**Wheeled security patrol robot: product brief**

**Who needs it and why**
- Operators of campuses, parks and depots want outdoor rounds made day and night, with live pictures for one guard at a desk.

**Patrol**
- 8 hours on one charge at an average of 240 W.
- At least 1.5 m/s where the way is clear.
- Climbs 20 mm sills and 1 in 8 ramps, and holds on the ramp without power.
- Turns round on a path 1.6 m wide.
- Works in rain and dust, 0 to 40 °C.

**Size and mass**
- At most 1.05 m long and 1.15 m high; passes a 900 mm door.
- At most 120 kg. No part lifted in service weighs over 25 kg.

**Watching**
- Zoom camera and lamp at least 0.8 m above the ground.
- Looks all round without ever turning back, at 30°/s.
- Looks from 25° down to 80° up, at 10°/s.
- Takes 1 kg of accessories on the camera's front.

**People around it**
- Touching a leg, ahead or behind, stops it without a hard knock.
- Latching emergency stop; recording goes on. Safety functions are assessed to ISO 13849-1.
- Survives a 100 N push on the camera, and an 800 N foot on its front or rear end.
- A dead robot can be pushed aside.

**Must fit**
- Our 24 V charging dock, which can be set for any type of battery: two contacts side by side, 50 mm apart, 285 mm above the ground, on arms that reach 100 mm.

**Service**
- One technician changes battery or electronics within 20 minutes.

**Business**
- 120 a year. A mid-priced product: cost matters, but reliability comes first.
- We have the usual machine-builder's shop for machining, fabrication, printing and assembly, and suppliers for castings, mouldings, extrusions, coatings, circuit boards and drives.

## Design

**What a sill and a long shift demand**

I design for 100 kg and estimate that two thirds rest on the driven wheels, about 327 N each. The shift needs 240 W x 8 h = 1.92 kWh. Lead-acid at 35 Wh/kg would weigh 55 kg, far over the lifting limit. One lithium iron phosphate pack of 25.6 V and 80 Ah stores 2.05 kWh and weighs 21 kg.

The sill sets the wheels. A driven wheel with nothing pushing from behind needs a friction coefficient of √(r² − (r − 20)²)/(r − 20) on a 20 mm edge. That is 0.75 for a 200 mm wheel and 0.55 for a 320 mm one. Wet concrete gives about 0.6, so I take 320 mm.

**Turning on the spot**

Car-like steering on a 565 mm base at 40° sweeps a circle of over 2 m. Four driven wheels would turn on the spot, but scrubbing on dry ground costs 0.7 x 245 N x 565/634 x 0.16 m = 24 N m at every wheel, and it needs two more drives. I choose two driven wheels in front, 634 mm apart, and two swivel casters behind. The tail sweeps a radius of 733 mm round the axle's middle.

**Wheel drive**

- Need: the sill takes 327 N x 77.5 mm = 25 N m a wheel. Pulling both 150 mm casters over it takes 303 N, or 24 N m a wheel. The ramp takes 981 N x 0.124 x 0.16 m/2 = 10 N m.
- Supply: a 400 W servo gives 1.27 N m x 30 x 0.9 = 34 N m, and 70 N m at peak. The planetary reducer is rated for 40 and 80 N m.
- Speed: 3,000 rpm / 30 = 100 rpm, or 1.68 m/s.
- Holding: the 1.3 N m spring brake holds 39 N m through the reducer.

The reducer's bearings should not carry the robot. Each wheel therefore has a 25 mm C45 shaft in two 6205 bearings, in a turned aluminium housing. Tyre overhang puts 327 x 64.5/35 = 603 N on the outer bearing. Side grip of 0.7 in a turn adds 327 x 0.7 x 160/35 = 1,046 N. Three times the sum is 4.9 kN, below its static rating of about 7.8 kN. Motor, reducer and housing form one cartridge that enters through the side wall.

**Body for 120 a year**

Moulds for a body this size don't pay at this volume, so it is cut and folded sheet. The chassis is a welded steel tub with a 3 mm floor and 4 mm walls. Covers are 2 mm aluminium in flat facets. The nose pod, cable duct, fan hoods and deck box are printed in ASA, because their shapes would need many small folds. Covers have 5.2 mm holes for M4 screws, to absorb the welded frame's scatter. The fenders guard only the tyres. A level board behind them would look like a step, but 800 N x 65 mm on 365 x 2 mm of sheet gives about 214 MPa, above its yield.

Air enters through a foam filter in the front wall and leaves through two hooded fans at the rear. If the filter halves their free flow to 64 m³/h, 240 W warms the air by about 11 K.

**Touching people**

No bumper of sensible depth stops 100 kg from 1.68 m/s. A sprung bumper bar could also jam. I use bought pressure-sensitive rubber edges in fixed rails. The front one gives 30 mm, and a stop from 0.3 m/s uses 3 + 9 + 10 = 22 mm. The rear one gives 23 mm, enough from 0.2 m/s.

The servo drivers therefore hold those speeds by themselves. A safety relay frees full forward speed only while two ultrasonic sensors and the nose camera all report 1.5 m clear. Slowing for an oncoming walker needs 1.13 m.

The rear edge is 610 mm wide, because one of 494 mm would leave the casters' outward swing and both tyres uncovered. Each tyre also has a short edge of its own close behind it, on a tube welded under the floor. The three are wired in series. Until the casters swing round, their tails lie 26 mm inside the rear edge's face, more than the 23 mm that it gives. With the casters 25 mm further back, a leg could meet the tails first.

The stop button on the rear cover is only 444 mm up. A second one, wired in series, sits 625 mm up on the pedestal's front.

The edges sit on 20 x 20 x 3 steel tubes. An 800 N foot midway between the side walls gives 800 x 502/4 = 100 N m, or 117 MPa at the front. The rear tube has a free span of 221 mm and sees 52 MPa. Its ends stand 77 mm out from their welds and see 71 MPa. The tube behind the tyres stands 106 mm out from the side walls and sees 99 MPa.

**Camera head**

One housing in a yoke would put lamp and lens side by side, where lit raindrops blind the camera. I put them 294 mm apart on one hollow tilt shaft. A tapered pedestal lifts that shaft to 908 mm.

A plain belt drive would need a brake to hold still. A stepper, a 2:1 belt and a 50:1 worm give 100:1, and the 3.6° lead holds without one. I rate each axis at 3.5 N m. The motor's 0.26 x 100 x 0.4 = 10 N m leaves room for speed and wear. An accessory of 1 kg, its centre 25 mm ahead of the camera's front and so 110 mm from the tilt axis, needs 1.1 N m.

A 100 N push at a housing makes 14.7 N m about the pan axis, which would load the worm teeth. Each wheel therefore sits in a slip clutch: 2 x 1,370 N x 20.5 mm x 0.12 to 0.15 = 6.7 to 8.4 N m. Encoders sit on the output shafts, so a slip loses no position.

Base and centre body are sand-cast A356, since hollowing them from solid wastes most of the block. Both shells come from one pattern. The camera and lamp housings are lengths of one aluminium extrusion.

**Wiring**

The battery's plus lead passes a 125 A fuse and an isolator. The drives draw 86 A together at peak, behind a 100 A fuse. Electronics stand on one tray whose rear flange is a plug panel with seven differently keyed connectors. A slip ring carries supply, data and Ethernet to the endlessly turning head. Tilt leads run through the shaft's bore, with a slack loop.

**Assembly and service**

The welded chassis gets its drive cartridges, wheels, casters and looms, then covers, pedestal and the bench-tested head. Battery and tray slide in from the rear, and the rear cover closes over them. For service, 14 screws and two plugs free that cover. The battery then needs two screws and its plug; the tray needs two thumb screws and its plugs. Either comes out without the other.

**Check against the brief**

Three changes named below, the ballast, the front corner sensors and a larger battery, aren't in the model that follows yet. The first two keep someone from harm, and all three hold up its release.

- 8 hours: met only by a new pack in mild weather, 2,048 Wh / 240 W = 8.5 h. Missed once cold or age takes over 6% of its charge, so a larger pack, still within 25 kg, must be sized for 0 °C and wear.
- 1.5 m/s: met, 1.68 m/s, forward only and with every front sensor clear.
- Sill: torque met; grip on wet edges to be tested. Ramp and holding: met.
- Turning: met, 1.47 m circle.
- Size: met, 923 mm long and 732 mm wide. Height is 986 mm, and 1,008 mm with the head tilted.
- Mass: designed for 100 kg; to be weighed. Heaviest lift: met, 21 kg.
- Rain, dust and heat: to be tested.
- Camera height: met, 908 mm. Pan: met, endless at 35°/s. Tilt: met, −30° to +90° at 12°/s. Accessories: met up to 50 mm long; longer ones can touch the rod antennas when the camera looks down to the rear, and the buyer has yet to say how long his are.
- Push on the camera: clutches slip as calculated; to be tested.
- Leg contact: ahead, the edge spans the full width, but the need is missed at speed in a strip before each tyre, named under the weak spots. Behind, the edges cover casters and tyres. Both stopping distances are to be tested.
- Foot on an end: the steel tubes hold; the rails and their screws are to be tested. Stability: at the rear, a foot in the middle makes 800 N x 221 mm = 177 N m round casters that point forward, against about 252 N m. On the edge's end, with the near caster turned inward, it makes 800 N x 246 mm = 197 N m against about 214 N m. That is too close for estimated wheel loads, so it must be worked out again from weighed ones before release. Missed at the front. A foot on the rubber's tip makes 800 N x 257 mm = 206 N m, against about 185 N m that keeps the casters down, so the tail can lift. Ballast must go in over the casters, where each kilogram adds 5 N m; how much is to be worked out from the weighed wheel loads, within the 120 kg.
- Emergency stop: met; it latches, has two channels, and the computer stays on. ISO 13849-1: to be assessed.
- Pushing a dead robot: a key switch opens the brakes from a backup battery; the effort is to be tested.
- Dock: met; the contacts lie 81 mm inside the rear edge.
- 20 minutes: to be tested. Cost: not costed.

Weak spots, of which I accept only the worm's play:

- The front sensors cover both tyres only from 0.6 m ahead, so a leg that steps in from the side can be struck at up to 1.68 m/s. One more at each front corner must watch that strip and its sides. On a path 1.6 m wide a wall can stand 434 mm beside the tyre, so their place and range must be worked out to see the leg but not the wall; their fields are to be tested.
- The worm mesh leaves about 0.11° of play, visible at full zoom.

design.py (build123d, millimetres) builds the pieces and their assembly, and ends with product, the parts list, where each made piece names the folder of its shop programs. Its other words: bodies: what moves as one, the first standing still; joins: how the copies of a body hold; joints: a tree, each at 0 in the pose drawn; stops: copies that meet at the end of a range; couples: gears, screws, belts and cables; rolls: how it runs on the floor; cables: drawn only; order: each copy with the way it comes from, and how far; show: about six seconds of the product at work; along: threaded on before the wire is fixed; yearly: how many are made in a year; spec: the ratings, loads, sizes and flows of such a product; drives: what moves each axis; tools: tool points with their payload; unit: two parts of one bought reducer or screw; tolerances: datums, sizes and fits that matter, by piece. Part 1 of 5:

FILE: design.py
import math
from functools import cache

from build123d import *

# x points to the rear, y to the robot's right, z up; the origin lies on the floor under the drive axle.

# ---- Threads and holes
PITCH = {3: 0.5, 4: 0.7, 5: 0.8, 6: 1, 8: 1.25}
CLEAR = {3: 3.4, 4: 4.5, 5: 5.5, 6: 6.6, 8: 9}
COVER_HOLE = 5.2  # for M4, with room for the welded frame's scatter
CLINCH = {3: (4.2, 6.3, 1.5), 5: (6.4, 8.7, 2), 6: (8.7, 11, 4)}  # hole, body, height
TAPPING_PILOT, TAPPING_CLEAR = 2.8, 3.9  # for 3.5 mm tapping screws
FAN_PILOT = 3.3  # for the fans' 4.2 mm tapping screws, which pass no hole that is meant for a 3.5

# ---- White cover, by its underside
SKIN, SKIN_R = 2, 2
NOSE_X, NOSE_Z, KNEE_Z, SLOPE = -212, 213, 285, 44
DECK_Z, REAR_X, REAR_Z = 468, 570, 222
SEAM_Y, EDGE_Y = 206, 262  # the shoulders run from the seam out to the edge
DROPS = (52, 48, 48)  # how far the edge lies below nose, slope and deck
CROWN_R, SHOULDER_R, TRIM_W, TRIM_R, SEAM_GAP = 30, 34, 10, 27, 0.6
NOSE, RAMP, DECK = 0, 1, 2
CENTRE_SCREW_Y, SHOULDER_SCREW_Y = 182, 218
CENTRE_SCREWS = [(NOSE, 234), (RAMP, 42), (RAMP, 131), (RAMP, 221), (DECK, 12), (DECK, 75), (DECK, 277), (DECK, 478)]
SHOULDER_SCREWS = [(NOSE, 250), (RAMP, 53), (RAMP, 206), (DECK, 62), (DECK, 265), (DECK, 468)]
SONAR_Y, SONAR_Z, SONAR_D = 141, 245, 18
MARKER_S, MARKER_Y, MARKER_L, MARKER_W, MARKER_PITCH = 85, 234, 80, 30, 48
DECK_TOP = DECK_Z + SKIN

# ---- Chassis
FRAME_T, FRAME_R, SIDE_T, SIDE_R, WALL_Y, FLANGE_Y = 3, 3, 4, 4, 255, 170
REAR_GASKET, REAR_GASKET_T = 2, 3  # squeezed and free
TAIL_X = REAR_X - SKIN - REAR_GASKET - FRAME_T  # where floor and side frames meet the rear frame
FLANGE_SPANS = ((216, 259), (32, 231), (2, TAIL_X))  # along nose, slope and deck
FRONT_X, FRONT_TOP, BELLY_Z, FLOOR_Z, SHELF_Z, SKIRT_Z = -170, 212, 105, 160, 205, 197
RAMP_X, STEP_X, SKIRT_X = 65, 400, 440
INNER_Y = WALL_Y - SIDE_T
WINDOWS = [[(185, 195), (322, 195), (322, 328), (98, 328), (162, 250)], [(357, 222), (515, 222), (515, 328), (357, 328)],
           [(100, 372), (225, 372), (225, 398), (100, 398)], [(255, 372), (415, 372), (415, 398), (255, 398)]]  # in the side frames
HATCH = [(228, 223), (228, 425), (188, 460)]  # right half of the rear frame's opening
REAR_SCREWS = [(-241, 245), (-241, 396), (-165, 455), (0, 455), (165, 455), (241, 396), (241, 245), (150, 216), (0, 216), (-150, 216)]
BRIDGE_W, BRIDGE_H, REAR_BAR_W = 160, 28, 33
PANEL_T, PANEL_END, ARCH_R = 2, 551, 165
PANEL_SCREWS = [(-140, 258), (-104, 298), (-9, 389), (75, 399), (431, 399), (533, 347), (339, 274), (262, 173), (301, 173), (341, 173)]
CORNER_SCREWS = [(534, 414), (557, 370), (557, 236)]  # one in the trim, two in the rear cover's corner
FENDER = [(-88, 316), (-46, 355), (84, 355), (170, 252)]
FENDER_Y, FENDER_LIP = 322, 12
BEAM_X, BEAM_Z, BEAM_H, BEAM_Y, BEAM_TIP = -222, 180, 28, 200, (-190, 281)
RANGER_YS, RANGER_PITCH, TYPE_PLATE, TYPE_PLATE_Y = (-136, 0, 136), 48, (72, 26, 0.5), 68
FILTER_BAY, FILTER_H, FILTER_Z, FILTER_T, FILTER_SPACE, FILTER_FRAME_T = 96, 70, 160, 8, 5, 1.5  # air inlet of three bays
SPEAKER_Y, SPEAKER_Z, SPEAKER_PITCH = -197, 158, 53
FRONT_GROMMET, REAR_GROMMET = (200, 178), (535, -60)

# ---- Drive wheels; z runs outward from the plane y = DRIVE_Y
DRIVE_Y = 265
WALL_Z = WALL_Y - DRIVE_Y
AXLE_Z, TYRE_D, TYRE_W, TYRE_MID, RIM_D, RIM_W, SPOKES = 160, 320, 94, 52, 222, 76, 5
WHEEL_TURN = -96
CARTRIDGE_D, CARTRIDGE_FLANGE, CARTRIDGE_PCD, DRIVE_PLATE_T = 84, 116, 100, 8
REDUCER_Z, REDUCER_L, MOTOR_L, BRAKE_L, ENCODER_L = -30, 80, 80, 35, 22
SERVO_S, SERVO_SPIGOT, SERVO_PCD, REDUCTION = 60, 50, 70, 30  # 60 mm servo face
WHEEL_BEARINGS, HOUSING_END = (-20, 15), 44
HUB_Z, HUB_FACE, HUB_END, HUB_PCD, HUB_PILOT = 46, 66, 75, 62, 40
STUB_D, STUB_END, STUB_KEY_Z, HUB_KEY_Z = 18, -56, -41, 60
WHEEL_WASHER_D, WHEEL_WASHER_T = 34, 8  # spans the hub's bore; its screw is tightened to 20 N m
BEARINGS = {"6205": (25, 52, 15), "6805": (25, 37, 7), "698": (8, 19, 6)}
WHEEL_SEAT_D, WHEEL_SEAT_LIMITS = BEARINGS["6205"][0] + 0.01, (-0.008, 0.001)  # ground to k5, so that the turning inner rings sit tight
SEAT_RELIEF, SEAT_STOCK = (2.15, 0.3), 0.15  # the grinding wheel's run-out, and what it takes off a side

# ---- Casters and bumpers
CASTER_X, CASTER_Y, CASTER_D, CASTER_W, TRAIL = 505, 168, 150, 42, 60
CASTER_PLATE, CASTER_HOLES, DOUBLER_T = (100, 115), (70, 85), 8
CASTER_TOP = SHELF_Z - DOUBLER_T
# Each bumper is a pressure-sensitive rubber edge, clipped into a rail on a welded carrier. It switches within 3 mm, wherever it is touched.
# The front one gives 30 mm, and a stop from 0.3 m/s takes 3 + 9 (30 ms) + 10 = 22; the rear one gives 23, and a stop from 0.2 m/s takes 14.
FRONT_EDGE_D, REAR_EDGE_D, EDGE_WALL = 35, 28, 2.5
FRONT_EDGE_AT, REAR_EDGE_AT, SIDE_EDGE_AT = (-239.5, 145), (652, 199), (210.5, 150)  # x and z of their middles
FRONT_HALF, FRONT_KNEE, FRONT_SWEEP, KNEE_R, REAR_HALF = 360, 240, 11, 150, 302
SIDE_EDGE_Y, SIDE_HALF = 312.5, 48.5  # a short piece of the rear edge's profile behind each drive tyre
RAIL_W, RAIL_H, RAIL_WALL, RAIL_MOUTH, EDGE_BARB = 9, 20, 1.5, 14, 0.6
CARRIER_S, CARRIER_WALL, CARRIER_R, HORN_X, HORN_PRONG = 20, 3, 5, -210, 8

# ---- Battery and electronics
BATTERY, BATTERY_X, BATTERY_Z, PAN_T, PAN_LIP, PAN_PLAY = (370, 310, 130), 315, 224, 2, 20, 2
BATTERY_PIN, BATTERY_EAR, EAR_T, LUG_W, LUG_T = (110, 22), (172, 37), 3, 26, 8  # y and height of the pack's nose pins and of its ears' holes
BATTERY_PLUG = (-90, 76)
TRAY_T, TRAY_R, TRAY_Z, TRAY_X, TRAY_HALF, TRAY_SCREW_XS, TRAY_SCREW_Z = 4, 5, 368, (30, 440), 222, (177, 430), 350
RUNNER_L, RUNNER_EDGE, RUNNER_PITCH, RUNNER_Y, PLUG_PANEL = 384, 190, 224, 210, (195, 444)  # the plug panel's half width and top
UNITS = {  # length, width, height, places on the tray
    "Servo driver": (118, 76, 34, [(108, -158), (108, 158)]), "Contactor": (60, 44, 44, [(340, -36)]), "Drive fuses": (60, 44, 30, [(82, -90)]),
    "Release battery": (60, 44, 45, [(168, -90)]), "Inertial unit": (40, 36, 18, [(72, -35)]),
    "Safety relay": (100, 45, 50, [(250, -172)]), "Converter 12 V": (74, 74, 32, [(265, -104)]),
    "Converter 24 V": (74, 74, 32, [(245, -26)]), "Computer": (150, 120, 50, [(270, 75)]),
    "Network switch": (100, 64, 28, [(250, 168)]), "Router": (90, 80, 26, [(370, -102)]), "Charge diode": (60, 40, 30, [(150, -35)]),
    "Branch fuses": (50, 40, 30, [(352, -170)])}
FUSES = {"Fuse block": (80, 50, 35, [(5, 403)]), "Main fuse": (60, 26, 28, [(-88, 390)])}  # the same, on the plug panel
CONNECTORS = {  # y and z on the plug panel, width, place of the key: no plug fits another's socket
    "Left drive connector": (-156, 416, 52, -15), "Right drive connector": (156, 416, 52, 15), "Battery connector": (-88, 416, 20, 4), "Charge connector": (87, 416, 32, -8),
    "Rear connector": (-162, 392, 38, 10), "Deck connector": (92, 392, 40, -3), "Front connector": (161, 392, 42, -12)}
CONNECTOR_H, PLUG_FACE, PLUG_TAIL, FUSE_STUDS = 18, 30, 14, (72, 20)
COAX_YS, COAX_Z, SMA_D, SMA_L = (-60, -182, 130), 435, 6.35, 11  # both radios, and far from them the satellite receiver; SMA, 1/4-36
BOARD_T, CONTROLLER, CONTROLLER_AT, CONTROLLER_HOLES, STANDOFF_H = 1.6, (120, 90), (105, 60), (110, 80), 10
CONTROLLER_SOCKETS = {name: (-41 + 16.4 * (k % 6), 37 if k < 6 else -37) for k, name in enumerate((
    "right driver", "right marker", "right sonar", "right fan", "range sensors", "computer", "left driver", "left marker", "left sonar", "left fan", "beacon", "supply"))} | {
    "battery": (-53, 18), "inertial unit": (-53, 2), "safety relay": (-53, -20.5), "left rear sonar": (53, -4), "right rear sonar": (53, 14)}

# ---- Rear cover fittings
STOP_AT = (-108, 444)
RESET_AT, ISOLATOR_AT, RELEASE_AT, CHARGE_AT, DOCK_Z, DOCK_PITCH = (-55, 440), (50, 436), (110, 440), (192, 262), 285, 50
PANEL_HOLE, FITTING_L, FITTING_COLLAR = 22.3, 36, 4
ISOLATOR_D, ISOLATOR_WAY, ISOLATOR_PITCH, ISOLATOR_PLATE = 34, 24, 62, (78, 36, 2)  # it stands on the tray, and only its knob passes the cover
ISOLATOR_CASE, ISOLATOR_KNOB, ISOLATOR_STUDS, STUD_BOOT = (46, 40, 36), (18, 18), 24, (18, 16)  # two M8 studs for 25 mm2 lugs, each under a boot
ISOLATOR_X = REAR_X - SKIN - REAR_GASKET - FITTING_COLLAR
ISOLATOR_POST = ISOLATOR_X - ISOLATOR_PLATE[2] - TRAY_X[1]
FAN_Y, FAN_Z, FAN_S, FAN_T, FAN_PITCH, GUARD_T, HOOD, HOOD_WALL = 170, 372, 80, 25, 71.5, 1.5, (90, 100, 30), 3
REAR_SONAR_Z, REAR_SCANNER_Z = 262, 372

# ---- On the deck
POD_W, POD_EDGE, POD_WALL = 154, 9, 3
POD_SIDE = [(-158, 300), (-158, 448), (-141, 465), (-15, 484), (2, 492), (20, 476), (20, 440)]
POD_SCANNER_Z, POD_BOSS_S, POD_BOSS_Y = 393, (110, 205), 69
BEZEL_D, BEZEL_EARS, BEZEL_PITCH, BEZEL_T, DOME_R, DOME_H, SCANNER_S = 100, (130, 38), 108, 5, 46, 34, 50
VISOR, VISOR_Y, VISOR_RIM, VISOR_PROUD = (64, 28, 10), -3, 4, 2.5
TOP_X, TOP_W, TOP_T = (22, 545), 250, 10
TOP_SCREWS = [(35, 46), (135, 46), (391, 114), (505, 46)]
TOP_Z = DECK_TOP + TOP_T
BOX_X, BOX_SIZE, BOX_Z, BOX_H, BOX_SCREWS, BOX_FOOT = 79, (82, 146), 515, 35, (54, 100), (60, 84)
PAN_X = 239
PEDESTAL_FOOT, PEDESTAL_HEAD, PEDESTAL_Z, PEDESTAL_R, PEDESTAL_TOP_T = (86, 102), (69, 84), 667, 8, 6  # inside half sizes
PEDESTAL_SCREW_XS, PEDESTAL_SCREW_H, SIDE_SCANNER = (205, 295), 17, (243, 89)
FOOT_T, FOOT_BOLTS, CABLE_WAY, BOX_WAY = 5, (90, 120), 50, 34
FRONT_LEAD_Y, DECK_GLAND, GROMMET_HOLE = 56, (138, 20), 20
FRONT_STOP_AT = (-30, 145)  # y, and height up the pedestal's front
HUT_X, HUT_W, HUT_Z, HUT_R, LID_T, LID_STEP, PILLARS, PILLAR_H = (330, 535), 208, 582, 8, 8, 1.5, (150, 168), 100
HUT_MID = sum(HUT_X) / 2
BEACON_X, HUT_GLAND = 446, (352, -38)
ANTENNA_XS, ANTENNA_Y, ANTENNA_Z, ANTENNA_L, ANTENNA_D, ANTENNA_BASE_D = (418, 499), -145, 507, 309, 18, 20
MAST_X, MAST_SIZE, MAST_Z = sum(ANTENNA_XS) / 2, (153, 68, 28), 547
CLAMP_PLATE, CLAMP_HOLES, SADDLE_PITCH, SADDLE_H, SADDLE_T, SADDLE_DROP, SADDLE_GRIP = (62, 62, 3), (48, 48), 46, 26, 1.2, 4, 0.25
DUCT_X, DUCT_SIZE, DUCT_SCREW, DUCT_BOLT_X = 456, (130, 38, 36), 16, 401
TNC_D, TNC_L, TNC_HOLE, TNC_JACK, TNC_THREAD, TNC_TAIL = 14.5, 24, 15.5, (11.1, 7), 12.7, 22  # TNC: coupling 7/16-28, bulkhead thread 1/2-28

# ---- Head
PAN_ANGLE, TILT_ANGLE, TILT_Z = -31.5, 7.2, 908
PLATE_S, PLATE_R, PLATE_T, PLATE_SCREWS, HEAD_BOLTS = 182, 18, 16, (100, 120), 146
EDGE_BREAK = 0.4  # milled on the rims of top plate and head plate, brushed on large sheet pieces
PLATE_Z = PEDESTAL_Z + PEDESTAL_TOP_T
HEAD_FLOOR_T, RISER_H, RISER_D, RISER_SPIGOT = 3, 33, 170, 165
RISER_Z = PLATE_Z + PLATE_T + HEAD_FLOOR_T
BASE_Z = RISER_Z + RISER_H
BASE_S, BASE_FLANGE, BASE_D, BASE_H, BASE_WALL, DRAFT = 176, 8, 172, 77, 5, 1.5
BASE_GLAND_Z, BASE_GLAND_TURN, BOOT_REACH, BOOT_DROP = 54, -20, 66, 27
BASE_PAD, BASE_BOSS_END, BASE_BOSS_D, PAN_BEARINGS, PAN_DRIVE_TURN = 70, 11, 44, (14, 59), -90
DRUM_D, DRUM_END, COLUMN_D, COLUMN_H, SHELL_WALL, SPLIT, SHELL_GASKET_T = 156, 95, 155, 104, 4, 1.2, 1.5
SHELL_PAD, TILT_BEARING, TIES, LEDGE, NECK_FLAT, NECK_SCREWS, NECK_H, NECK_RUNOUT = 77, 78, (112, 56), 99, 12, 36, 14, 0.4
TILT_RANGE, TILT_SPARE, DOG_T, DOG_R = (-30, 90), 3, 8, 33  # the controller's range; the stop lies TILT_SPARE beyond each end
DOG_BLANK, DOG_LIMIT = 10, 0.05  # the stop's thickness sets the clutch and the worm wheel's height, so it is faced from thicker plate
WAVE, WAVE_H, SHIM_T, RING_HUB = (25.3, 35, 0.4), 1.2, 0.5, (36, 7)  # the wave washer is 2.1 high when free, and presses with 60 N
TIE_SPIGOT, SNAP_RING, HEAD_WAY = (7, 3), (38.2, 2.3, 1.5), 140
SLIP_FLANGE, SLIP_BODY, SLIP_SHAFT, SLIP_PCD, SLIP_PLATE_T, SLIP_POST, SLIP_POSTS = (44.5, 2.4), (22, 28), (7.8, 14), 35, 2, 18, (24, -59)
TILT_SEAT_D = BEARINGS["6805"][1] - 0.012  # M7 press fit
SHAFT_D, SHAFT_BORE, COLLAR_D, TILT_END, CROSS_Y, WINDOW_Y = 25, 14, 28, 118, 112, -34
NECK_RING, NECK_GROOVE, NECK_BORE = (25, 2), 2.65, COLLAR_D + 0.1  # the O-ring is squeezed by 22%, and fills 76% of its groove
VENT_AT, VENT_D, VENT_SEAT, BUNG_Y, BUNG_D, BUNG_L, BUNG_LEADS = (0, -88, 76.4), 12, 18, 96, 15.6, 10, (-3, 3)
TIE_D, TILT_BOARD_IN, TILT_STANDOFF = 9, 9, 25
POD_TUBE_D, POD_TUBE_W, POD_TUBE_L, POD_TUBE_Y = 108, 94, 148, 147
CAP_T, CAP_GASKET, CAP_GASKET_T, CAP_SCREWS, POST_X, SLED_SCREW_X = 9, 1.5, 2, (54, 80), 54, 56
LENS_D, LAMP_WINDOW, GLASS_T, WINDOW_BEVEL = 46, (50, 80), 3, 1.5
TILT_HUB_D, TILT_HUB_FLANGE, TILT_HUB_SCREWS, SLED, MODULE_SCREW_X = 40, 68, (52, 24), (128, 30, 16), 25
HEAD_BOARD, HEAD_BOARD_Z, HEAD_STANDOFF = [(50, 22), (-50, 22), (-50, -6), (-28, -22), (28, -22), (50, -6)], -49, 35
HEAD_SOCKETS = {"supply": (0, -17.5), "motor": (-45.5, 10), "encoder": (33, 18), "onward": (17, -17.5), "lamp": (-14, -17.5)}

# ---- Worm drive, the same on pan and tilt. z is the output axis, z = 0 the wheel's middle.
# A stock pair: ground worm and throated bronze wheel. They touch along a line, with 230 MPa at the rated torque and 360 at most when the clutch slips.
MODULE, TEETH, WORM_D, WORM_L, WHEEL_W, WHEEL_HUB, BACKLASH = 1, 50, 16, 24, 10, 13, 0.025
LEAD_ANGLE = math.degrees(math.asin(MODULE / WORM_D))
LEAD = math.pi * MODULE / math.cos(math.radians(LEAD_ANGLE))
WHEEL_PD = MODULE * TEETH / math.cos(math.radians(LEAD_ANGLE))
WORM_Y = -(WORM_D + WHEEL_PD) / 2  # the play in the mesh is 2 x BACKLASH, 0.11 degrees
MESH_TRAVEL, MOUNT_HOLE = 0.4, 4.8  # the bracket slides so far each way on its dowels to set the mesh; 0.14 takes up 0.1 of wear
# Slip clutch: the wheel turns on a keyed hub, between the hub's flange and a keyed plate. 2 faces x 1370 N x 20.5 mm x (0.12 to 0.15) = 6.7 to 8.4 N m.
CLUTCH_SEAT, CLUTCH_D, CLUTCH_FLANGE, CLUTCH_PLATE_T, CLUTCH_SHIM = 36, 46, 3, 5, 1
CLUTCH_DISC, CLUTCH_DISC_H = (25.4, 50, 1.25), WHEEL_HUB - WHEEL_W / 2 - CLUTCH_PLATE_T - CLUTCH_SHIM  # DIN 2093 C 50, 2.85 high when free and 2 as fitted: 1370 N
CLUTCH_TOP = WHEEL_W / 2 + CLUTCH_FLANGE
CHEEK, MOUNT_Z, BRACKET_Y, MOUNT_X, MOUNT_YS = (19, 29), 68, (-65, -20), 18, (-33, -56)
DOWEL_YS, DOWEL_D, DOWEL_L, DOWEL_OUT, DOWEL_PRESS = (-36, -58), 4, 12, 5, 0.02
WORM_SHIM, WORM_SHIM_T = (13, 19), 1  # DIN 988; a pack that is chosen with a dial gauge on the worm, for 0.02 of end play to 0.03 of preload
WORM_LEAD_IN = 0.5  # at the mouth of the bore for the shims and bearings
STEPPER_S, STEPPER_L, STEPPER_PITCH, STEPPER_FACE, STEPPER_Y = 42.3, 34, 31, 22, -45.6  # NEMA 17
BELT_PITCH, BELT_W, PULLEYS, BELT_C, PULLEY_X = 2, 6, (20, 40), 39.5, 30  # GT2, 70 teeth
STEPPER_Z = math.sqrt(BELT_C**2 - (STEPPER_Y - WORM_Y) ** 2)
RING_D, RING_T, READER_GAP, READER_SCREW, MOUNT_T, WORM_ROOM, BOSS_ROOM = 44, 6, 0.4, (14, -50), 6.5, 24, 5
PAN_KEY_L, TILT_KEY_L, TILT_CLIP_T = 18, 25, 1.2
PAN_KEY_Z, TILT_KEY_Z = [(length - WHEEL_W) / 2 - CLUTCH_PLATE_T for length in (PAN_KEY_L, TILT_KEY_L)]
TILT_CLIP_TOP = CLUTCH_TOP + DOG_T + TILT_CLIP_T
PAN_WHEEL_Z, TILT_WHEEL_Y = BASE_PAD - MOUNT_Z, SHELL_PAD - MOUNT_Z

SIDES = (-1, 1)
LOW = (Align.CENTER, Align.CENTER, Align.MIN)
HIGH = (Align.CENTER, Align.CENTER, Align.MAX)


# ================================================================ Features that many pieces share
def facing(point, z, x=None):
    """A place at point whose z axis looks along z."""
    return Location(Plane(point, x or ((0, 1, 0) if abs(z[0]) > 0.9 else Vector(1, 0, 0) - Vector(z) * z[0] / Vector(z).length ** 2), z))


def grid(size, z=0, at=(0, 0)):
    return [Pos(at[0] + a * size[0] / 2, at[1] + b * size[1] / 2, z) for a in SIDES for b in SIDES]


def ring_of(count, d, z=0, start=0):
    return [Rot(0, 0, start + 360 * k / count) * Pos(d / 2, 0, z) for k in range(count)]


def lifted(places, by):
    return [p * Pos(0, 0, by) for p in places]


def flipped(places, by=0):
    return [p * Pos(0, 0, by) * Rot(180, 0, 0) for p in places]


def drill(places, d, depth):
    with Locations(*places):
        Hole(d / 2, depth)


def tap(places, d, depth):
    """A blind thread, with its core drilled three pitches deeper."""
    drill(places, d, depth)
    drill(places, d - PITCH[d], depth + 3 * PITCH[d])


def sink(places, d, head, deep, depth):
    with Locations(*places):
        CounterBoreHole(CLEAR[d] / 2, head / 2, deep, depth)


def inset(points, by):
    """An open line with each of its edges moved to the right by its own distance."""
    points = [Vector(p) for p in points]
    ways = [(b - a).normalized() for a, b in zip(points, points[1:])]
    moved = [p + Vector(w.Y, -w.X) * d for p, w, d in zip(points, ways, by)]
    corners = [p + u * ((q - p).cross(w).Z / u.cross(w).Z) for p, u, q, w in zip(moved, ways, moved[1:], ways[1:])]
    return [(p.X, p.Y) for p in (moved[0], *corners, points[-1] + moved[-1] - points[-2])]


def eased(points, radii):
    """The edges of an open line whose corners are rounded."""
    points, edges = [Vector(p) for p in points], []
    start = points[0]
    for a, b, c, r in zip(points, points[1:], points[2:], radii):
        u, w = (b - a).normalized(), (c - b).normalized()
        half = math.radians(u.get_angle(w)) / 2
        first, last = b - u * r * math.tan(half), b + w * r * math.tan(half)
        edges += [Edge.make_line(start, first)] if (first - start).length > 1e-6 else []
        edges.append(Edge.make_tangent_arc(first, u, last))
        start = last
    return [*edges, Edge.make_line(start, points[-1])]


def strip(plane, points, t, r):
    """Section of a bent sheet. points are the corners of one face, the metal lies to their right, r is the inside radius."""
    radii = r if isinstance(r, tuple) else [r] * (len(points) - 2)
    left = [(Vector(b) - Vector(a)).cross(Vector(c) - Vector(b)).Z > 0 for a, b, c in zip(points, points[1:], points[2:])]
    other = inset(points, [t] * len(points))
    edges = eased(points, [v + t * (not k) for v, k in zip(radii, left)]) + eased(other, [v + t * k for v, k in zip(radii, left)])
    face = Face(Wire([*edges, Edge.make_line(points[0], other[0]), Edge.make_line(points[-1], other[-1])]))
    return plane * (face if face.normal_at().Z > 0 else -face)


def folded(rows, t, r):
    """A sheet folded on lines that need not be parallel. rows: its first edge, the folds and its last edge, on the inner face."""
    rows = [[Vector(p) for p in row] for row in rows]
    normals = [(b[0] - a[0]).cross(a[1] - a[0]).normalized() for a, b in zip(rows, rows[1:])]
    starts, ends, solids = [rows[0]], [], []
    for before, row, after, n0, n1 in zip(rows, rows[1:], rows[2:], normals, normals[1:]):
        axis, angle = (row[1] - row[0]).normalized(), n0.get_angle(n1)
        back, u0, u1 = r * math.tan(math.radians(angle / 2)), axis.cross(n0), axis.cross(n1)
        ends.append([p - (p - q) * back / (p - q).dot(u0) for p, q in zip(row, before)])
        starts.append([p + (q - p) * back / (q - p).dot(u1) for p, q in zip(row, after)])
        far = (row[1] - row[0]).length
        bend = Plane(row[0] - u0 * back - n0 * r - axis * far, n0, axis)
        bend = Solid.make_cylinder(r + t, 3 * far, bend, angle) - Solid.make_cylinder(r, 3 * far, bend)
        for p, q, way in zip(ends[-1], starts[-1], (1, -1)):
            p, q = p + n0 * t, q + n1 * t
            across = (q - p).cross(n0 + n1)
            bend = bend.split(Plane(p, z_dir=across * way * across.dot(axis)))
        solids.append(bend)
    for a, b, n in zip(starts, [*ends, rows[-1]], normals):
        solids.append(Solid.extrude(Face(Wire.make_polygon([a[0], b[0], b[1], a[1]])), n * t))
    return solids[0].fuse(*solids[1:], tol=1e-5).clean()


def turned(*points):
    """Half section of a round piece from corners (radius, z) or (radius, z, chamfer)."""
    out = []
    for a, b, c in zip(points[-1:] + points[:-1], points, points[1:] + points[:1]):
        here = Vector(b[:2])
        out += [here + (Vector(p[:2]) - here).normalized() * b[2] for p in (a, c)] if len(b) > 2 else [here]
    return Plane.XZ * Face(Wire.make_polygon(out))


def keyway(z, d, width, deep, length):
    """A closed DIN 6885 keyway on the +x side of a shaft along z."""
    extrude(Plane((d / 2 - deep, 0, z), (0, 0, 1), (1, 0, 0)) * oblong(length, width), amount=deep + 1, mode=Mode.SUBTRACT)


def oblong(length, width):
    with BuildSketch(mode=Mode.PRIVATE) as slot:
        SlotOverall(length, width)
    return slot.sketch


# ================================================================ Places
BROW_X = NOSE_X + (DECK_Z - KNEE_Z) / math.tan(math.radians(SLOPE))
PROFILE = [(NOSE_X, NOSE_Z), (NOSE_X, KNEE_Z), (BROW_X, DECK_Z), (REAR_X, DECK_Z)]
FACETS = [Pos(NOSE_X, 0, 0) * Rot(0, -90, 0), Pos(NOSE_X, 0, KNEE_Z) * Rot(0, -SLOPE, 0), Pos(0, 0, DECK_Z)]
WALL_DROPS = [d * (WALL_Y - SEAM_Y) / (EDGE_Y - SEAM_Y) for d in DROPS]
WALL_TOP = inset(PROFILE, [d + 8 for d in WALL_DROPS])


def on_cover(facet, s, y, lift=0):
    """A place on the cover's underside, s along a facet; z looks out."""
    if abs(y) <= SEAM_Y:
        return FACETS[facet] * Pos(s, y, lift)
    fall, side = DROPS[facet] / (EDGE_Y - SEAM_Y), math.copysign(1, y)
    return FACETS[facet] * Pos(s, y, -fall * (abs(y) - SEAM_Y)) * Rot(-side * math.degrees(math.atan(fall)), 0, 0) * Pos(0, 0, lift)


def on_wall(spots, side, lift=0):
    return [facing((x, side * (WALL_Y + lift), z), (0, side, 0)) for x, z in spots]


def on_front(y, z, x=FRONT_X + FRAME_T):
    """On the inside of the front wall; x runs across, y up, z to the rear."""
    return facing((x, y, z), (1, 0, 0))


def on_rear(y, z):
    return facing((REAR_X, y, z), (1, 0, 0))


def on_plug_panel(y, z):
    return facing((TRAY_X[1], y, z), (1, 0, 0))


def along_edge(path, count):
    """Evenly spaced places on a bumper's middle line; z looks out."""
    line = Wire(eased(path, [KNEE_R] * 2))
    return [facing(line @ s, Vector(0, 0, 1).cross(line % s), (0, 0, 1)) for s in [(k + 0.5) / count for k in range(count)]]


def within(place, places):
    return [place * p for p in places]


def each(origins, places):
    return [a * b for a in origins for b in places]


def pair(pitch, z=0):
    return [Pos(k * pitch / 2, 0, z) for k in SIDES]


def centre_holes(side):
    return [on_cover(k, s, side * CENTRE_SCREW_Y) for k, s in CENTRE_SCREWS]


def shoulder_holes(side):
    return [on_cover(k, s, side * SHOULDER_SCREW_Y) for k, s in SHOULDER_SCREWS]


TRAY_SCREWS = [(x, TRAY_SCREW_Z) for x in TRAY_SCREW_XS]
DRIVES = [facing((0, side * DRIVE_Y, AXLE_Z), (0, side, 0)) for side in SIDES]
DRIVE_SEATS = lifted(DRIVES, WALL_Z)
WHEELS = [p * Rot(0, 0, WHEEL_TURN) for p in DRIVES]
CASTERS = [Pos(CASTER_X, side * CASTER_Y, CASTER_TOP) for side in SIDES]
CASTER_AXLE = Pos(TRAIL, 0, CASTER_D / 2 - CASTER_TOP) * Rot(90, 0, 0)
FRONT_BUMPER = Pos(FRONT_EDGE_AT[0], 0, FRONT_EDGE_AT[1])
REAR_BUMPER = Pos(REAR_EDGE_AT[0], 0, REAR_EDGE_AT[1]) * Rot(0, 0, 180)
FRONT_BACK, REAR_BACK = FRONT_EDGE_D / 2 - EDGE_WALL, REAR_EDGE_D / 2 - EDGE_WALL  # from an edge's middle to its rail
FRONT_END = (FRONT_HALF - FRONT_KNEE) * math.tan(math.radians(FRONT_SWEEP))
FRONT_PATH = [(FRONT_END, -FRONT_HALF), (0, -FRONT_KNEE), (0, FRONT_KNEE), (FRONT_END, FRONT_HALF)]
REAR_PATH = [(0, -REAR_HALF), (0, REAR_HALF)]
FRONT_RAIL_HOLES = lifted(along_edge(FRONT_PATH, 6), RAIL_WALL - RAIL_W - FRONT_BACK)
REAR_RAIL_HOLES = lifted(along_edge(REAR_PATH, 5), RAIL_WALL - RAIL_W - REAR_BACK)
SIDE_PATH = [(0, -SIDE_HALF), (0, SIDE_HALF)]
SIDE_RAIL_HOLES = lifted(along_edge(SIDE_PATH, 2), RAIL_WALL - RAIL_W - REAR_BACK)
SIDE_TUBE_X = SIDE_EDGE_AT[0] - REAR_BACK - RAIL_W - CARRIER_S  # the front of the tube behind the tyres
SIDE_BUMPER = Pos(SIDE_EDGE_AT[0], 0, SIDE_EDGE_AT[1]) * Rot(0, 0, 180)
SIDE_SPOTS = [Pos(0, -side * SIDE_EDGE_Y, 0) for side in SIDES]
SIDE_EDGES = within(SIDE_BUMPER, SIDE_SPOTS)
RANGERS = [facing((BEAM_X, y, BEAM_Z), (-1, 0, 0)) for y in RANGER_YS]
FILTER, SPEAKER = facing((FRONT_X, 0, FILTER_Z), (-1, 0, 0)), on_front(SPEAKER_Y, SPEAKER_Z)
FILTER_HOLES = pair(FILTER_BAY) + pair(3 * FILTER_BAY)
SHELF_GROMMET = Pos(*REAR_GROMMET, SHELF_Z) * Rot(180, 0, 0)
BATTERY_AT = Pos(BATTERY_X, 0, BATTERY_Z)
BATTERY_PINS = [facing((-BATTERY[0] / 2, side * BATTERY_PIN[0], BATTERY_PIN[1]), (-1, 0, 0)) for side in SIDES]
BATTERY_EARS = [facing((BATTERY[0] / 2, side * BATTERY_EAR[0], BATTERY_EAR[1]), (1, 0, 0)) for side in SIDES]
PAN_FRONT, PAN_HALF = BATTERY_X - BATTERY[0] / 2 - 1, BATTERY[1] / 2 + PAN_PLAY
RUNNER_X = sum(TRAY_SCREW_XS) / 2
TRAY_CATCHES, TRAY_HOLES = [[Pos(RUNNER_X + way * RUNNER_PITCH / 2, side * RUNNER_Y, TRAY_Z) for side in SIDES] for way in SIDES]
UNIT_AT = {name: [Pos(*p, TRAY_Z) for p in u[3]] for name, u in UNITS.items()} | {name: [on_plug_panel(*p) for p in u[3]] for name, u in FUSES.items()}
CONNECTOR_AT = {name: [on_plug_panel(*c[:2])] for name, c in CONNECTORS.items()}
UNIT_FEET = [q for name, u in (UNITS | FUSES).items() for q in each(UNIT_AT[name], pair(u[0] + 12))] + [q for name, c in CONNECTORS.items() for q in each(CONNECTOR_AT[name], pair(c[2] + 12))]
COAX_AT = [on_plug_panel(y, COAX_Z) for y in COAX_YS]
ISOLATOR = facing((ISOLATOR_X, *ISOLATOR_AT), (1, 0, 0))
ISOLATOR_FEET = within(on_plug_panel(*ISOLATOR_AT), pair(ISOLATOR_PITCH))
CONTROLLER_FEET = grid(CONTROLLER_HOLES, TRAY_Z, CONTROLLER_AT)
REAR_HOLES = [on_rear(*p) for p in REAR_SCREWS]
PANEL_FITTINGS = [on_rear(*p) for p in (STOP_AT, RESET_AT, CHARGE_AT, RELEASE_AT)]
FANS = [on_rear(side * FAN_Y, FAN_Z) for side in SIDES]
FAN_HOLES = [q for p in FANS for q in within(p, grid((FAN_PITCH, FAN_PITCH)))]
DOCK = on_rear(0, DOCK_Z)
SONARS = [on_cover(NOSE, SONAR_Z, side * SONAR_Y, SKIN) for side in SIDES] + [on_rear(side * SONAR_Y, REAR_SONAR_Z) for side in SIDES]
MARKERS = [on_cover(RAMP, MARKER_S, side * MARKER_Y, SKIN) for side in SIDES]
POD_BOSSES = [on_cover(RAMP, s, side * POD_BOSS_Y, SKIN) for s in POD_BOSS_S for side in SIDES]
POD_WAY = on_cover(RAMP, sum(POD_BOSS_S) / 2 + 25, 0, SKIN)
TOP_HOLES = [Pos(x, side * y, 0) for x, y in TOP_SCREWS for side in SIDES]
FOOT_HOLES = grid(FOOT_BOLTS, at=(PAN_X, 0))
BOX = Pos(BOX_X, 0, TOP_Z)
BOX_FEET = [Pos(0, k * 28, 0) for k in SIDES]
DUCT = Pos(DUCT_X, ANTENNA_Y - 1, DECK_TOP)
DUCT_BOLT, DUCT_THREAD = [facing((DUCT_BOLT_X, y, DECK_TOP + TOP_T / 2), (0, -1, 0)) for y in (DUCT.position.Y - DUCT_SIZE[1] / 2, -TOP_W / 2)]
ANTENNAS = [Pos(x, ANTENNA_Y, ANTENNA_Z) for x in ANTENNA_XS]
ANTENNA_WAYS = [Pos(x, ANTENNA_Y, DECK_TOP) for x in ANTENNA_XS]
MAST = facing((MAST_X, -HUT_W / 2, MAST_Z), (0, -1, 0))
MAST_HOLES = pair(MAST_SIZE[0] - 50)
CLAMPS = [Pos(x - MAST_X, 0, MAST_SIZE[2]) for x in ANTENNA_XS]
SADDLE_HOLES = within(Pos(0, -SADDLE_DROP, 0), pair(SADDLE_PITCH))
PILLAR_FEET = grid(PILLARS, TOP_Z, (HUT_MID, 0))
LID = Pos(HUT_MID, 0, HUT_Z)
BEACON = Pos(BEACON_X, 0, HUT_Z + LID_T)
PEDESTAL_H = PEDESTAL_Z - 0.4 - TOP_Z
LEANS = [math.degrees(math.atan((a - b) / PEDESTAL_H)) for a, b in zip(PEDESTAL_FOOT, PEDESTAL_HEAD)]


def on_pedestal(side, x, h, lift=SKIN):
    """On a side wall of the pedestal, h up from its foot."""
    return facing((x, side * PEDESTAL_FOOT[1], TOP_Z), (0, side, 0)) * Rot(side * LEANS[1], 0, 0) * Pos(0, -side * h, lift)


PEDESTAL_HOLES = [on_pedestal(side, x, PEDESTAL_SCREW_H) for side in SIDES for x in PEDESTAL_SCREW_XS]
LEAD_HOLE = facing((PAN_X - PEDESTAL_FOOT[0], FRONT_LEAD_Y, TOP_Z), (-1, 0, 0), (0, -1, 0)) * Rot(-LEANS[0], 0, 0) * Pos(0, PEDESTAL_H - 17, SKIN)
FRONT_STOP = facing((PAN_X - PEDESTAL_FOOT[0], FRONT_STOP_AT[0], TOP_Z), (-1, 0, 0), (0, -1, 0)) * Rot(-LEANS[0], 0, 0) * Pos(0, FRONT_STOP_AT[1], SKIN)
STOPS = [PANEL_FITTINGS[0], FRONT_STOP]
SCANNERS = [facing((POD_SIDE[0][0], 0, POD_SCANNER_Z), (-1, 0, 0), (0, -1, 0)), on_pedestal(-1, *SIDE_SCANNER),
            on_pedestal(1, *SIDE_SCANNER) * Rot(0, 0, 180), on_rear(0, REAR_SCANNER_Z)]  # a camera to each side

BASE = Pos(PAN_X, 0, BASE_Z)
BASE_GLAND = Rot(0, 0, BASE_GLAND_TURN) * facing((BASE_D / 2 - 2, 0, BASE_GLAND_Z), (1, 0, 0))
SPINDLE = BASE * Rot(0, 0, PAN_ANGLE)
PAN = Pos(PAN_X, 0, TILT_Z) * Rot(0, 0, PAN_ANGLE)
TILT = PAN * Rot(0, TILT_ANGLE, 0)
ACROSS = facing((0, 0, 0), (0, 1, 0), (-1, 0, 0))  # z along the tilt axis, y up
TILT_SHAFT = TILT * ACROSS
SHELLS = [PAN * Rot(0, 0, turn) * ACROSS for turn in (0, 180)]
HALVES = [TILT * Rot(0, 0, turn) * ACROSS for turn in (0, 180)]  # camera on the right, lamp on the left
TUBES = [p * Pos(0, 0, POD_TUBE_Y) for p in HALVES]
FRONT_CAPS, REAR_CAPS = [[TILT * facing((way * POD_TUBE_L / 2, side * POD_TUBE_Y, 0), (way, 0, 0), (0, way, 0)) for side in (1, -1)] for way in (-1, 1)]
MOUNT_HOLES = [Pos(side * MOUNT_X, y, 0) for side in SIDES for y in MOUNT_YS]
DOWELS = [Pos(0, y, 0) for y in DOWEL_YS]
READER_HOLES, SLIP_POST_HOLES = [[Pos(side * x, y, 0) for side in SIDES] for x, y in (READER_SCREW, SLIP_POSTS)]
BASE_SIDES = [Rot(0, 0, PAN_DRIVE_TURN + turn) for turn in (0, 180)]  # of the pan drive, and of its board
BASE_PADS = each(BASE_SIDES, MOUNT_HOLES) + within(BASE_SIDES[0], DOWELS)
WORM_DRIVES = [BASE * Rot(0, 0, PAN_DRIVE_TURN) * Pos(0, 0, PAN_WHEEL_Z), SHELLS[0] * Pos(0, 0, TILT_WHEEL_Y)]
WORM_WHEELS = [SPINDLE * Pos(0, 0, PAN_WHEEL_Z), TILT_SHAFT * Pos(0, 0, TILT_WHEEL_Y)]
WORM_SPINS = [-TEETH * a for a in (PAN_ANGLE - PAN_DRIVE_TURN, TILT_ANGLE)]
WORM_AXES = [p * facing((0, WORM_Y, 0), (1, 0, 0)) for p in WORM_DRIVES]
STEPPERS = [p * facing((STEPPER_FACE, STEPPER_Y, STEPPER_Z), (1, 0, 0)) for p in WORM_DRIVES]
WORMS = [p * Rot(0, 0, a) for p, a in zip(WORM_AXES, WORM_SPINS)]
STEPPER_SHAFTS = [p * Rot(0, 0, 2 * a) for p, a in zip(STEPPERS, WORM_SPINS)]
BELT_TURN = math.degrees(math.atan2(-STEPPER_Z, WORM_Y - STEPPER_Y))
READERS = lifted(WORM_DRIVES, -WHEEL_HUB)
NECK_Z = TILT_Z - LEDGE - BASE_Z
NECK_RING_Z = NECK_Z - (COLUMN_H - LEDGE) / 2
TILT_BOARD_SEAT = Pos(0, -TILT_BOARD_IN, 0) * Rot(0, 0, 180)  # above the shaft, in the shell that holds the drive
TILT_BOARD_FEET = within(TILT_BOARD_SEAT, MOUNT_HOLES)
SLIP_RING = READERS[0] * Pos(0, 0, -SLIP_POST - SLIP_PLATE_T)
SLIP_HOLES = ring_of(3, SLIP_PCD, 0, 30)


# ================================================================ Chassis
def make_floor():
    up, step = FLOOR_Z - BELLY_Z, SHELF_Z - FLOOR_Z
    apron = FRONT_TOP - FRAME_T
    line = [(TAIL_X, SHELF_Z), (STEP_X + step, SHELF_Z), (STEP_X, FLOOR_Z), (RAMP_X + up, FLOOR_Z), (RAMP_X, BELLY_Z), (FRONT_X, BELLY_Z), (FRONT_X, apron), (NOSE_X + 1, apron)]
    with BuildPart() as floor:
        extrude(strip(Plane.XZ, line, FRAME_T, FRAME_R), amount=INNER_Y, both=True)
        with BuildSketch(Plane.XY.offset(apron)):  # the apron closes the nose from below
            for side in SIDES:
                Polygon(*[(NOSE_X + 1, side * SEAM_Y), (FRONT_X - 5, side * (INNER_Y - 6)), (FRONT_X - 5, side * INNER_Y), (NOSE_X + 1, side * INNER_Y)][::side], align=None)
        extrude(amount=FRAME_T, mode=Mode.SUBTRACT)
        drill([on_front(*FRONT_GROMMET), SHELF_GROMMET], GROMMET_HOLE, FRAME_T)
        drill(within(FILTER, FILTER_HOLES) + within(SPEAKER, grid((SPEAKER_PITCH, SPEAKER_PITCH))), 3, FRAME_T)
        drill(within(SPEAKER, [Pos(0, 0, 0), *ring_of(6, 24), *ring_of(12, 46)]), 7, FRAME_T)  # sound holes
        drill([Pos(-60, 0, BELLY_Z + FRAME_T)], 7, FRAME_T)  # drain
        with BuildSketch(Plane(FILTER)):  # air inlet
            with GridLocations(FILTER_BAY, 0, 3, 1), GridLocations(12, 0, 7, 1):
                SlotOverall(FILTER_H - 16, 7, rotation=90)
        extrude(amount=-FRAME_T, mode=Mode.SUBTRACT)
    return floor.part


def lower_edge(end):
    """The skirt behind the wheel, from the rear forward."""
    return [(end, SKIRT_Z), (SKIRT_X, SKIRT_Z), (SKIRT_X, FLOOR_Z + 12), (SKIRT_X - 15, FLOOR_Z)]


@cache
def make_right_side_frame():
    low, high, root = FRONT_EDGE_AT[1] - CARRIER_S / 2, FRONT_EDGE_AT[1] + CARRIER_S / 2, FRONT_EDGE_AT[0] + FRONT_BACK + RAIL_W + CARRIER_S + 3.5
    horn = [(FRONT_X, low - 2 * HORN_PRONG), (HORN_X, low - HORN_PRONG), (HORN_X, low), (root, low), (root, high), (HORN_X, high), (HORN_X, high + HORN_PRONG), (FRONT_X, high + HORN_PRONG)]
    with BuildPart() as frame:
        with BuildSketch(Plane.XZ.offset(-WALL_Y)):
            Polygon((FRONT_X, BELLY_Z), *horn, (FRONT_X, NOSE_Z - 8), *WALL_TOP[:3], (TAIL_X, WALL_TOP[3][1]), *lower_edge(TAIL_X), (SIDE_TUBE_X, FLOOR_Z), (SIDE_TUBE_X, BELLY_Z + SIDE_TUBE_X - 150), (150, BELLY_Z), align=None)
            for corners in WINDOWS:  # service windows behind the side panel
                with BuildSketch(mode=Mode.SUBTRACT) as window:
                    Polygon(*corners, align=None)
                    fillet(window.vertices(), 10)
        extrude(amount=SIDE_T)
        for facet, drop, (first, last) in zip(FACETS, WALL_DROPS, FLANGE_SPANS):  # flanges that carry shoulder and centre cover
            section = Plane(facet * facing((first, 0, 0), (1, 0, 0)))
            extrude(strip(section, [(FLANGE_Y, 0), (SEAM_Y, 0), (WALL_Y, -drop), (WALL_Y, -drop - 12)], SIDE_T, SIDE_R), amount=last - first)
        drill(centre_holes(1) + shoulder_holes(1) + on_wall(PANEL_SCREWS, 1), 4, SIDE_T)
        drill(on_wall(CORNER_SCREWS, 1), 3, SIDE_T)
        drill(on_wall(TRAY_SCREWS, 1), CLEAR[5] + 0.7, SIDE_T)
        drill(DRIVE_SEATS[1:], CARTRIDGE_D + 1, SIDE_T)
        drill(within(DRIVE_SEATS[1], ring_of(6, CARTRIDGE_PCD)), CLEAR[6], SIDE_T)
        with BuildSketch(Plane(MARKERS[1])):
            RectangleRounded(MARKER_PITCH + 18, 18, 4)
        extrude(amount=-SKIN - SIDE_T - 1, mode=Mode.SUBTRACT)
    return frame.part


def make_left_side_frame():
    with BuildPart() as frame:
        add(make_right_side_frame())
        mirror(about=Plane.XZ, mode=Mode.REPLACE)
    return frame.part


def make_bridge():
    a, b = PAN_X - BRIDGE_W / 2, PAN_X + BRIDGE_W / 2
    with BuildPart() as bridge:
        extrude(strip(Plane.XZ, [(a, DECK_Z - BRIDGE_H), (a, DECK_Z), (b, DECK_Z), (b, DECK_Z - BRIDGE_H)], FRAME_T, FRAME_R), amount=FLANGE_Y, both=True)
        drill(lifted(FOOT_HOLES, DECK_Z), CLINCH[6][0], FRAME_T)
        drill([Pos(PAN_X, 0, DECK_Z)], CABLE_WAY, FRAME_T)
    return bridge.part

def make_rear_bar():
    """Carries the rear edge of the deck, and backs the rear cover against a blow on the stop button."""
    with BuildPart() as bar:
        Box(REAR_BAR_W, 2 * FLANGE_Y, FRAME_T, align=(Align.MAX, Align.CENTER, Align.MAX))
    return bar.part


def rear_rim(half, low, t, hole):
    """A band round the service opening, with a lug at each of the three top screws."""
    outer = [(half, low), (half, DECK_Z - 1 - DROPS[DECK] * (half - SEAM_Y) / (EDGE_Y - SEAM_Y)), (SEAM_Y, DECK_Z - 1)]
    with BuildPart() as rim:
        with BuildSketch():
            for right, mode in ((outer, Mode.ADD), (HATCH, Mode.SUBTRACT)):
                Polygon(*right, *[(-y, z) for y, z in right[::-1]], align=None, mode=mode)
            with Locations(*REAR_SCREWS[2:5]):
                Circle(8)
        extrude(amount=t)
        drill([Pos(*p, t) for p in REAR_SCREWS], hole, t)
    return rim.part


def make_rear_frame():  # its sill keeps out what runs down the rear cover
    return rear_rim(WALL_Y, SHELF_Z, FRAME_T, 4)


def make_rear_gasket():
    return rear_rim(INNER_Y, SHELF_Z + 2, REAR_GASKET_T, COVER_HOLE)


def make_type_plate():
    with BuildPart() as plate:
        with BuildSketch():
            RectangleRounded(*TYPE_PLATE[:2], 2)
        extrude(amount=TYPE_PLATE[2])
    return plate.part


def make_drive_plate():
    with BuildPart() as plate:
        with BuildSketch():
            RectangleRounded(CARTRIDGE_FLANGE + 4, 2 * (AXLE_Z - BELLY_Z - FRAME_T), 16)
            Circle(CARTRIDGE_D / 2 + 0.25, mode=Mode.SUBTRACT)
        extrude(amount=DRIVE_PLATE_T)
        drill(ring_of(6, CARTRIDGE_PCD, DRIVE_PLATE_T), 6, DRIVE_PLATE_T)
    return plate.part


def make_front_beam():
    low, high, (tip_x, tip_y) = BEAM_Z - BEAM_H / 2, BEAM_Z + BEAM_H / 2, BEAM_TIP
    with BuildPart() as beam:
        extrude(strip(Plane.XY.offset(low), [(tip_x, -tip_y), (BEAM_X, -BEAM_Y), (BEAM_X, BEAM_Y), (tip_x, tip_y)], FRAME_T, FRAME_R), amount=BEAM_H)
        with BuildSketch(Plane.YZ):  # the wings taper
            for side in SIDES:
                for edge, way in ((low, 1), (high, -1)):
                    Polygon((side * (BEAM_Y + 8), edge), (side * (tip_y + 2), edge + way * 9), (side * (tip_y + 2), edge), align=None)
        extrude(amount=BEAM_X, mode=Mode.SUBTRACT)
        extrude(strip(Plane.XZ, [(BEAM_X, high - 5), (BEAM_X, high + 9), (FRONT_X, high + 9)], FRAME_T, FRAME_R), amount=BEAM_Y - 14, both=True)
        drill([q for p in RANGERS for q in within(p, pair(RANGER_PITCH))], 3, FRAME_T)
        drill(RANGERS, 7, FRAME_T)
    return beam.part


def caster_pattern(t, d):
    with BuildPart() as plate:
        with BuildSketch():
            RectangleRounded(*CASTER_PLATE, 8)
        extrude(amount=t)
        drill(grid(CASTER_HOLES, t), d, t)
    return plate.part


def make_caster_doubler():
    """Lies between caster and shelf; its tail carries the rear bumper."""
    tail = REAR_EDGE_AT[0] - REAR_BACK - RAIL_W - CARRIER_S - CASTER_X
    with BuildPart() as doubler:
        add(caster_pattern(DOUBLER_T, 8))
        with Locations((tail, 0, 0)):
            Box(tail - CASTER_PLATE[0] / 2 + 8, CASTER_PLATE[1], DOUBLER_T, align=(Align.MAX, Align.CENTER, Align.MIN))
        drill([Pos(0, 0, DOUBLER_T)], 64, DOUBLER_T)
    return doubler.part


def make_battery_tray():
    """The pack slides on it, straight out over the sill."""
    length = TAIL_X - PAN_FRONT
    with BuildPart() as tray:
        extrude(strip(Plane.YZ, [(-PAN_HALF, PAN_LIP), (-PAN_HALF, 0), (PAN_HALF, 0), (PAN_HALF, PAN_LIP)], PAN_T, PAN_T), amount=length)
        with BuildSketch():
            with Locations((length / 2, 0)), GridLocations(length / 2 - 10, 0, 2, 1):
                RectangleRounded(length / 2 - 40, 220, 15)
        extrude(amount=-PAN_T, mode=Mode.SUBTRACT)
    return tray.part


def make_battery_stop():
    """Stands on the floor, carries the tray's front and takes the pack's nose pins."""
    leg = BATTERY_Z - FLOOR_Z - FRAME_T
    with BuildPart() as stop:
        with BuildSketch():
            with Locations((0, -leg)):
                Rectangle(2 * (PAN_HALF + PAN_T), leg + BATTERY_PIN[1] + 16, align=(Align.CENTER, Align.MIN))
            with Locations((0, -leg / 2)), GridLocations(PAN_HALF, 0, 2, 1):
                RectangleRounded(PAN_HALF - 30, leg - 24, 8, mode=Mode.SUBTRACT)
        extrude(amount=-FRAME_T)
        drill([Pos(side * BATTERY_PIN[0], BATTERY_PIN[1], 0) for side in SIDES], 11, FRAME_T)
    return stop.part


def make_battery_lug():
    leg = BATTERY_Z + BATTERY_EAR[1] - SHELF_Z - FRAME_T
    with BuildPart() as lug:
        with Locations((0, -leg, 0)):
            Box(LUG_W, leg + LUG_W / 2, LUG_T, align=(Align.CENTER, Align.MIN, Align.MAX))
        drill([Pos(0, 0, 0)], 8, LUG_T)
    return lug.part


def make_tray_runner():
    top = TRAY_Z - TRAY_T
    with BuildPart() as runner:
        extrude(strip(Plane.YZ, [(RUNNER_EDGE, top), (INNER_Y, top), (INNER_Y, TRAY_SCREW_Z - 12)], FRAME_T, FRAME_R), amount=RUNNER_L / 2, both=True)
        drill(within(Pos(0, RUNNER_Y, top), pair(RUNNER_PITCH)), 6, FRAME_T)
        drill(on_wall([(x - RUNNER_X, z) for x, z in TRAY_SCREWS], 1, -SIDE_T), 5, FRAME_T)
    return runner.part


def make_electronics_tray():
    """Lies on two runners, well clear of the walls. Its rear flange is the plug panel."""
    (front, rear), (half, top), catch = TRAY_X, PLUG_PANEL, TRAY_CATCHES[0].position.X
    bend, step = rear - TRAY_T - TRAY_R, catch - 16
    with BuildPart() as tray:
        extrude(strip(Plane.XZ, [(front, TRAY_Z), (rear - TRAY_T, TRAY_Z), (rear - TRAY_T, top)], TRAY_T, TRAY_R), amount=half, both=True)
        with BuildSketch(Plane.XY.offset(TRAY_Z)):
            Polygon((front, half), (bend, half), (bend, TRAY_HALF), (step, TRAY_HALF), (step, half + 5), (front, half + 5), align=None)
            with Locations((step, RUNNER_Y)):  # slides under a shoulder screw's head
                SlotCenterToCenter(2 * (catch - step), 10, mode=Mode.SUBTRACT)
            mirror(about=Plane.XZ)
        extrude(amount=-TRAY_T)
        for places, size in (*[(CONNECTOR_AT[name], (c[2], CONNECTOR_H)) for name, c in CONNECTORS.items()], (UNIT_AT["Fuse block"], FUSE_STUDS)):
            with Locations(*places):
                Box(size[0] + 1, size[1] + 1, TRAY_T, align=HIGH, mode=Mode.SUBTRACT)
        drill(UNIT_FEET, 4, TRAY_T)
        drill(CONTROLLER_FEET, 3, TRAY_T)
        drill(TRAY_HOLES, 9, TRAY_T)
        drill(COAX_AT, CLEAR[6], TRAY_T)
        drill(ISOLATOR_FEET, 6, TRAY_T)
    return tray.part


def make_isolator_plate():
    """Stands on two posts of the plug panel, so that the isolator and its heavy leads stay with the tray."""
    t = ISOLATOR_PLATE[2]
    with BuildPart() as plate:
        with BuildSketch():
            RectangleRounded(*ISOLATOR_PLATE[:2], 8)
            Circle(PANEL_HOLE / 2, mode=Mode.SUBTRACT)
        extrude(amount=t)
        drill(pair(ISOLATOR_PITCH, t), CLEAR[6], t)
    return plate.part


def make_isolator_gasket():
    with BuildPart() as gasket:
        Cylinder(ISOLATOR_D / 2 + 1, REAR_GASKET_T, align=LOW)
        Hole(ISOLATOR_WAY / 2)
    return gasket.part


def filter_frame(t, hole):
    with BuildPart() as frame:
        with BuildSketch():
            RectangleRounded(3 * FILTER_BAY + 16, FILTER_H, 5)
        extrude(amount=t)
        drill(lifted(FILTER_HOLES, t), hole, t)
    return frame.part


def make_filter():
    return filter_frame(FILTER_T, 6.5)


def make_filter_frame():
    with BuildPart() as frame:
        add(filter_frame(FILTER_FRAME_T, CLEAR[3]))
        with BuildSketch():
            with GridLocations(FILTER_BAY, 0, 3, 1):
                RectangleRounded(FILTER_BAY - 14, FILTER_H - 14, 4)
        extrude(amount=FILTER_FRAME_T, mode=Mode.SUBTRACT)
    return frame.part


# ================================================================ Covers
def make_side_panel():
    """Comes off past the tyre, the edge behind it, the shoulder's trim and the tray's screws."""
    top = inset(PROFILE, [d + TRIM_W + SEAM_GAP for d in DROPS])
    with BuildPart() as panel:
        with BuildSketch(Plane.XZ) as blank:
            Polygon((top[0][0], 248), *top[1:3], (REAR_X - 43, top[3][1]), (PANEL_END, top[3][1] - 19), *lower_edge(PANEL_END), (233, FLOOR_Z), (233, FLOOR_Z + 8), (0, FLOOR_Z + 8), (0, 248), align=None)
            fillet([blank.vertices().sort_by_distance(corner)[0] for corner in top[1:3]], TRIM_R)
            with Locations((0, AXLE_Z)):
                Circle(ARCH_R, mode=Mode.SUBTRACT)
            with Locations(*PANEL_SCREWS):
                Circle(COVER_HOLE / 2, mode=Mode.SUBTRACT)
            with Locations(*TRAY_SCREWS):
                Circle(5.75, mode=Mode.SUBTRACT)
        extrude(amount=PANEL_T / 2, both=True)
    return panel.part


@cache
def make_right_fender():
    root, edge = WALL_Y + PANEL_T, FENDER_Y - 4.5
    with BuildPart() as fender:
        extrude(strip(Plane.XZ.offset(-edge), FENDER, PANEL_T, 2), amount=edge - root)
        (a, z), (b, _) = FENDER[1:3]  # lip along the arch's top
        extrude(strip(Plane.YZ.offset(a + 5), [(edge - 5, z), (FENDER_Y, z), (FENDER_Y, z - FENDER_LIP)], PANEL_T, PANEL_T), amount=b - a - 10)
    return fender.part


def make_left_fender():
    with BuildPart() as fender:
        add(make_right_fender())
        mirror(about=Plane.XZ, mode=Mode.REPLACE)
    return fender.part


def make_centre_cover():
    with BuildPart() as cover:
        extrude(strip(Plane.XZ, PROFILE[::-1], SKIN, CROWN_R), amount=SEAM_Y - SEAM_GAP, both=True)
        drill(lifted(centre_holes(-1) + centre_holes(1), SKIN), COVER_HOLE, SKIN)
        drill(SONARS[:2], SONAR_D + 0.4, SKIN)
        drill(POD_BOSSES + within(DUCT, pair(2 * DUCT_SCREW)), TAPPING_CLEAR, SKIN)
        drill([POD_WAY], 40, SKIN)
        drill(lifted(TOP_HOLES, DECK_TOP), CLINCH[5][0], SKIN)
        drill(lifted(FOOT_HOLES, DECK_TOP), CLEAR[6] + 0.4, SKIN)
        drill([Pos(x, 0, DECK_TOP) for x in (PAN_X, HUT_MID)], CABLE_WAY, SKIN)
        drill([Pos(BOX_X, 0, DECK_TOP)], BOX_WAY, SKIN)
        drill([Pos(*DECK_GLAND, DECK_TOP)], 26, SKIN)
        drill(ANTENNA_WAYS, TNC_THREAD + 0.3, SKIN)
    return cover.part


@cache
def make_right_shoulder():
    rows = [((a, SEAM_Y, b), (c, EDGE_Y, d)) for (a, b), (c, d) in zip(PROFILE, inset(PROFILE, DROPS))]
    with BuildPart() as shoulder:
        add(folded(rows, SKIN, SHOULDER_R))
        drill(lifted(shoulder_holes(1), SKIN), COVER_HOLE, SKIN)
        drill(within(MARKERS[1], pair(MARKER_PITCH)), CLEAR[3], SKIN)
        drill(MARKERS[1:], 9, SKIN)
    return shoulder.part


def make_left_shoulder():
    with BuildPart() as shoulder:
        add(make_right_shoulder())
        mirror(about=Plane.XZ, mode=Mode.REPLACE)
    return shoulder.part
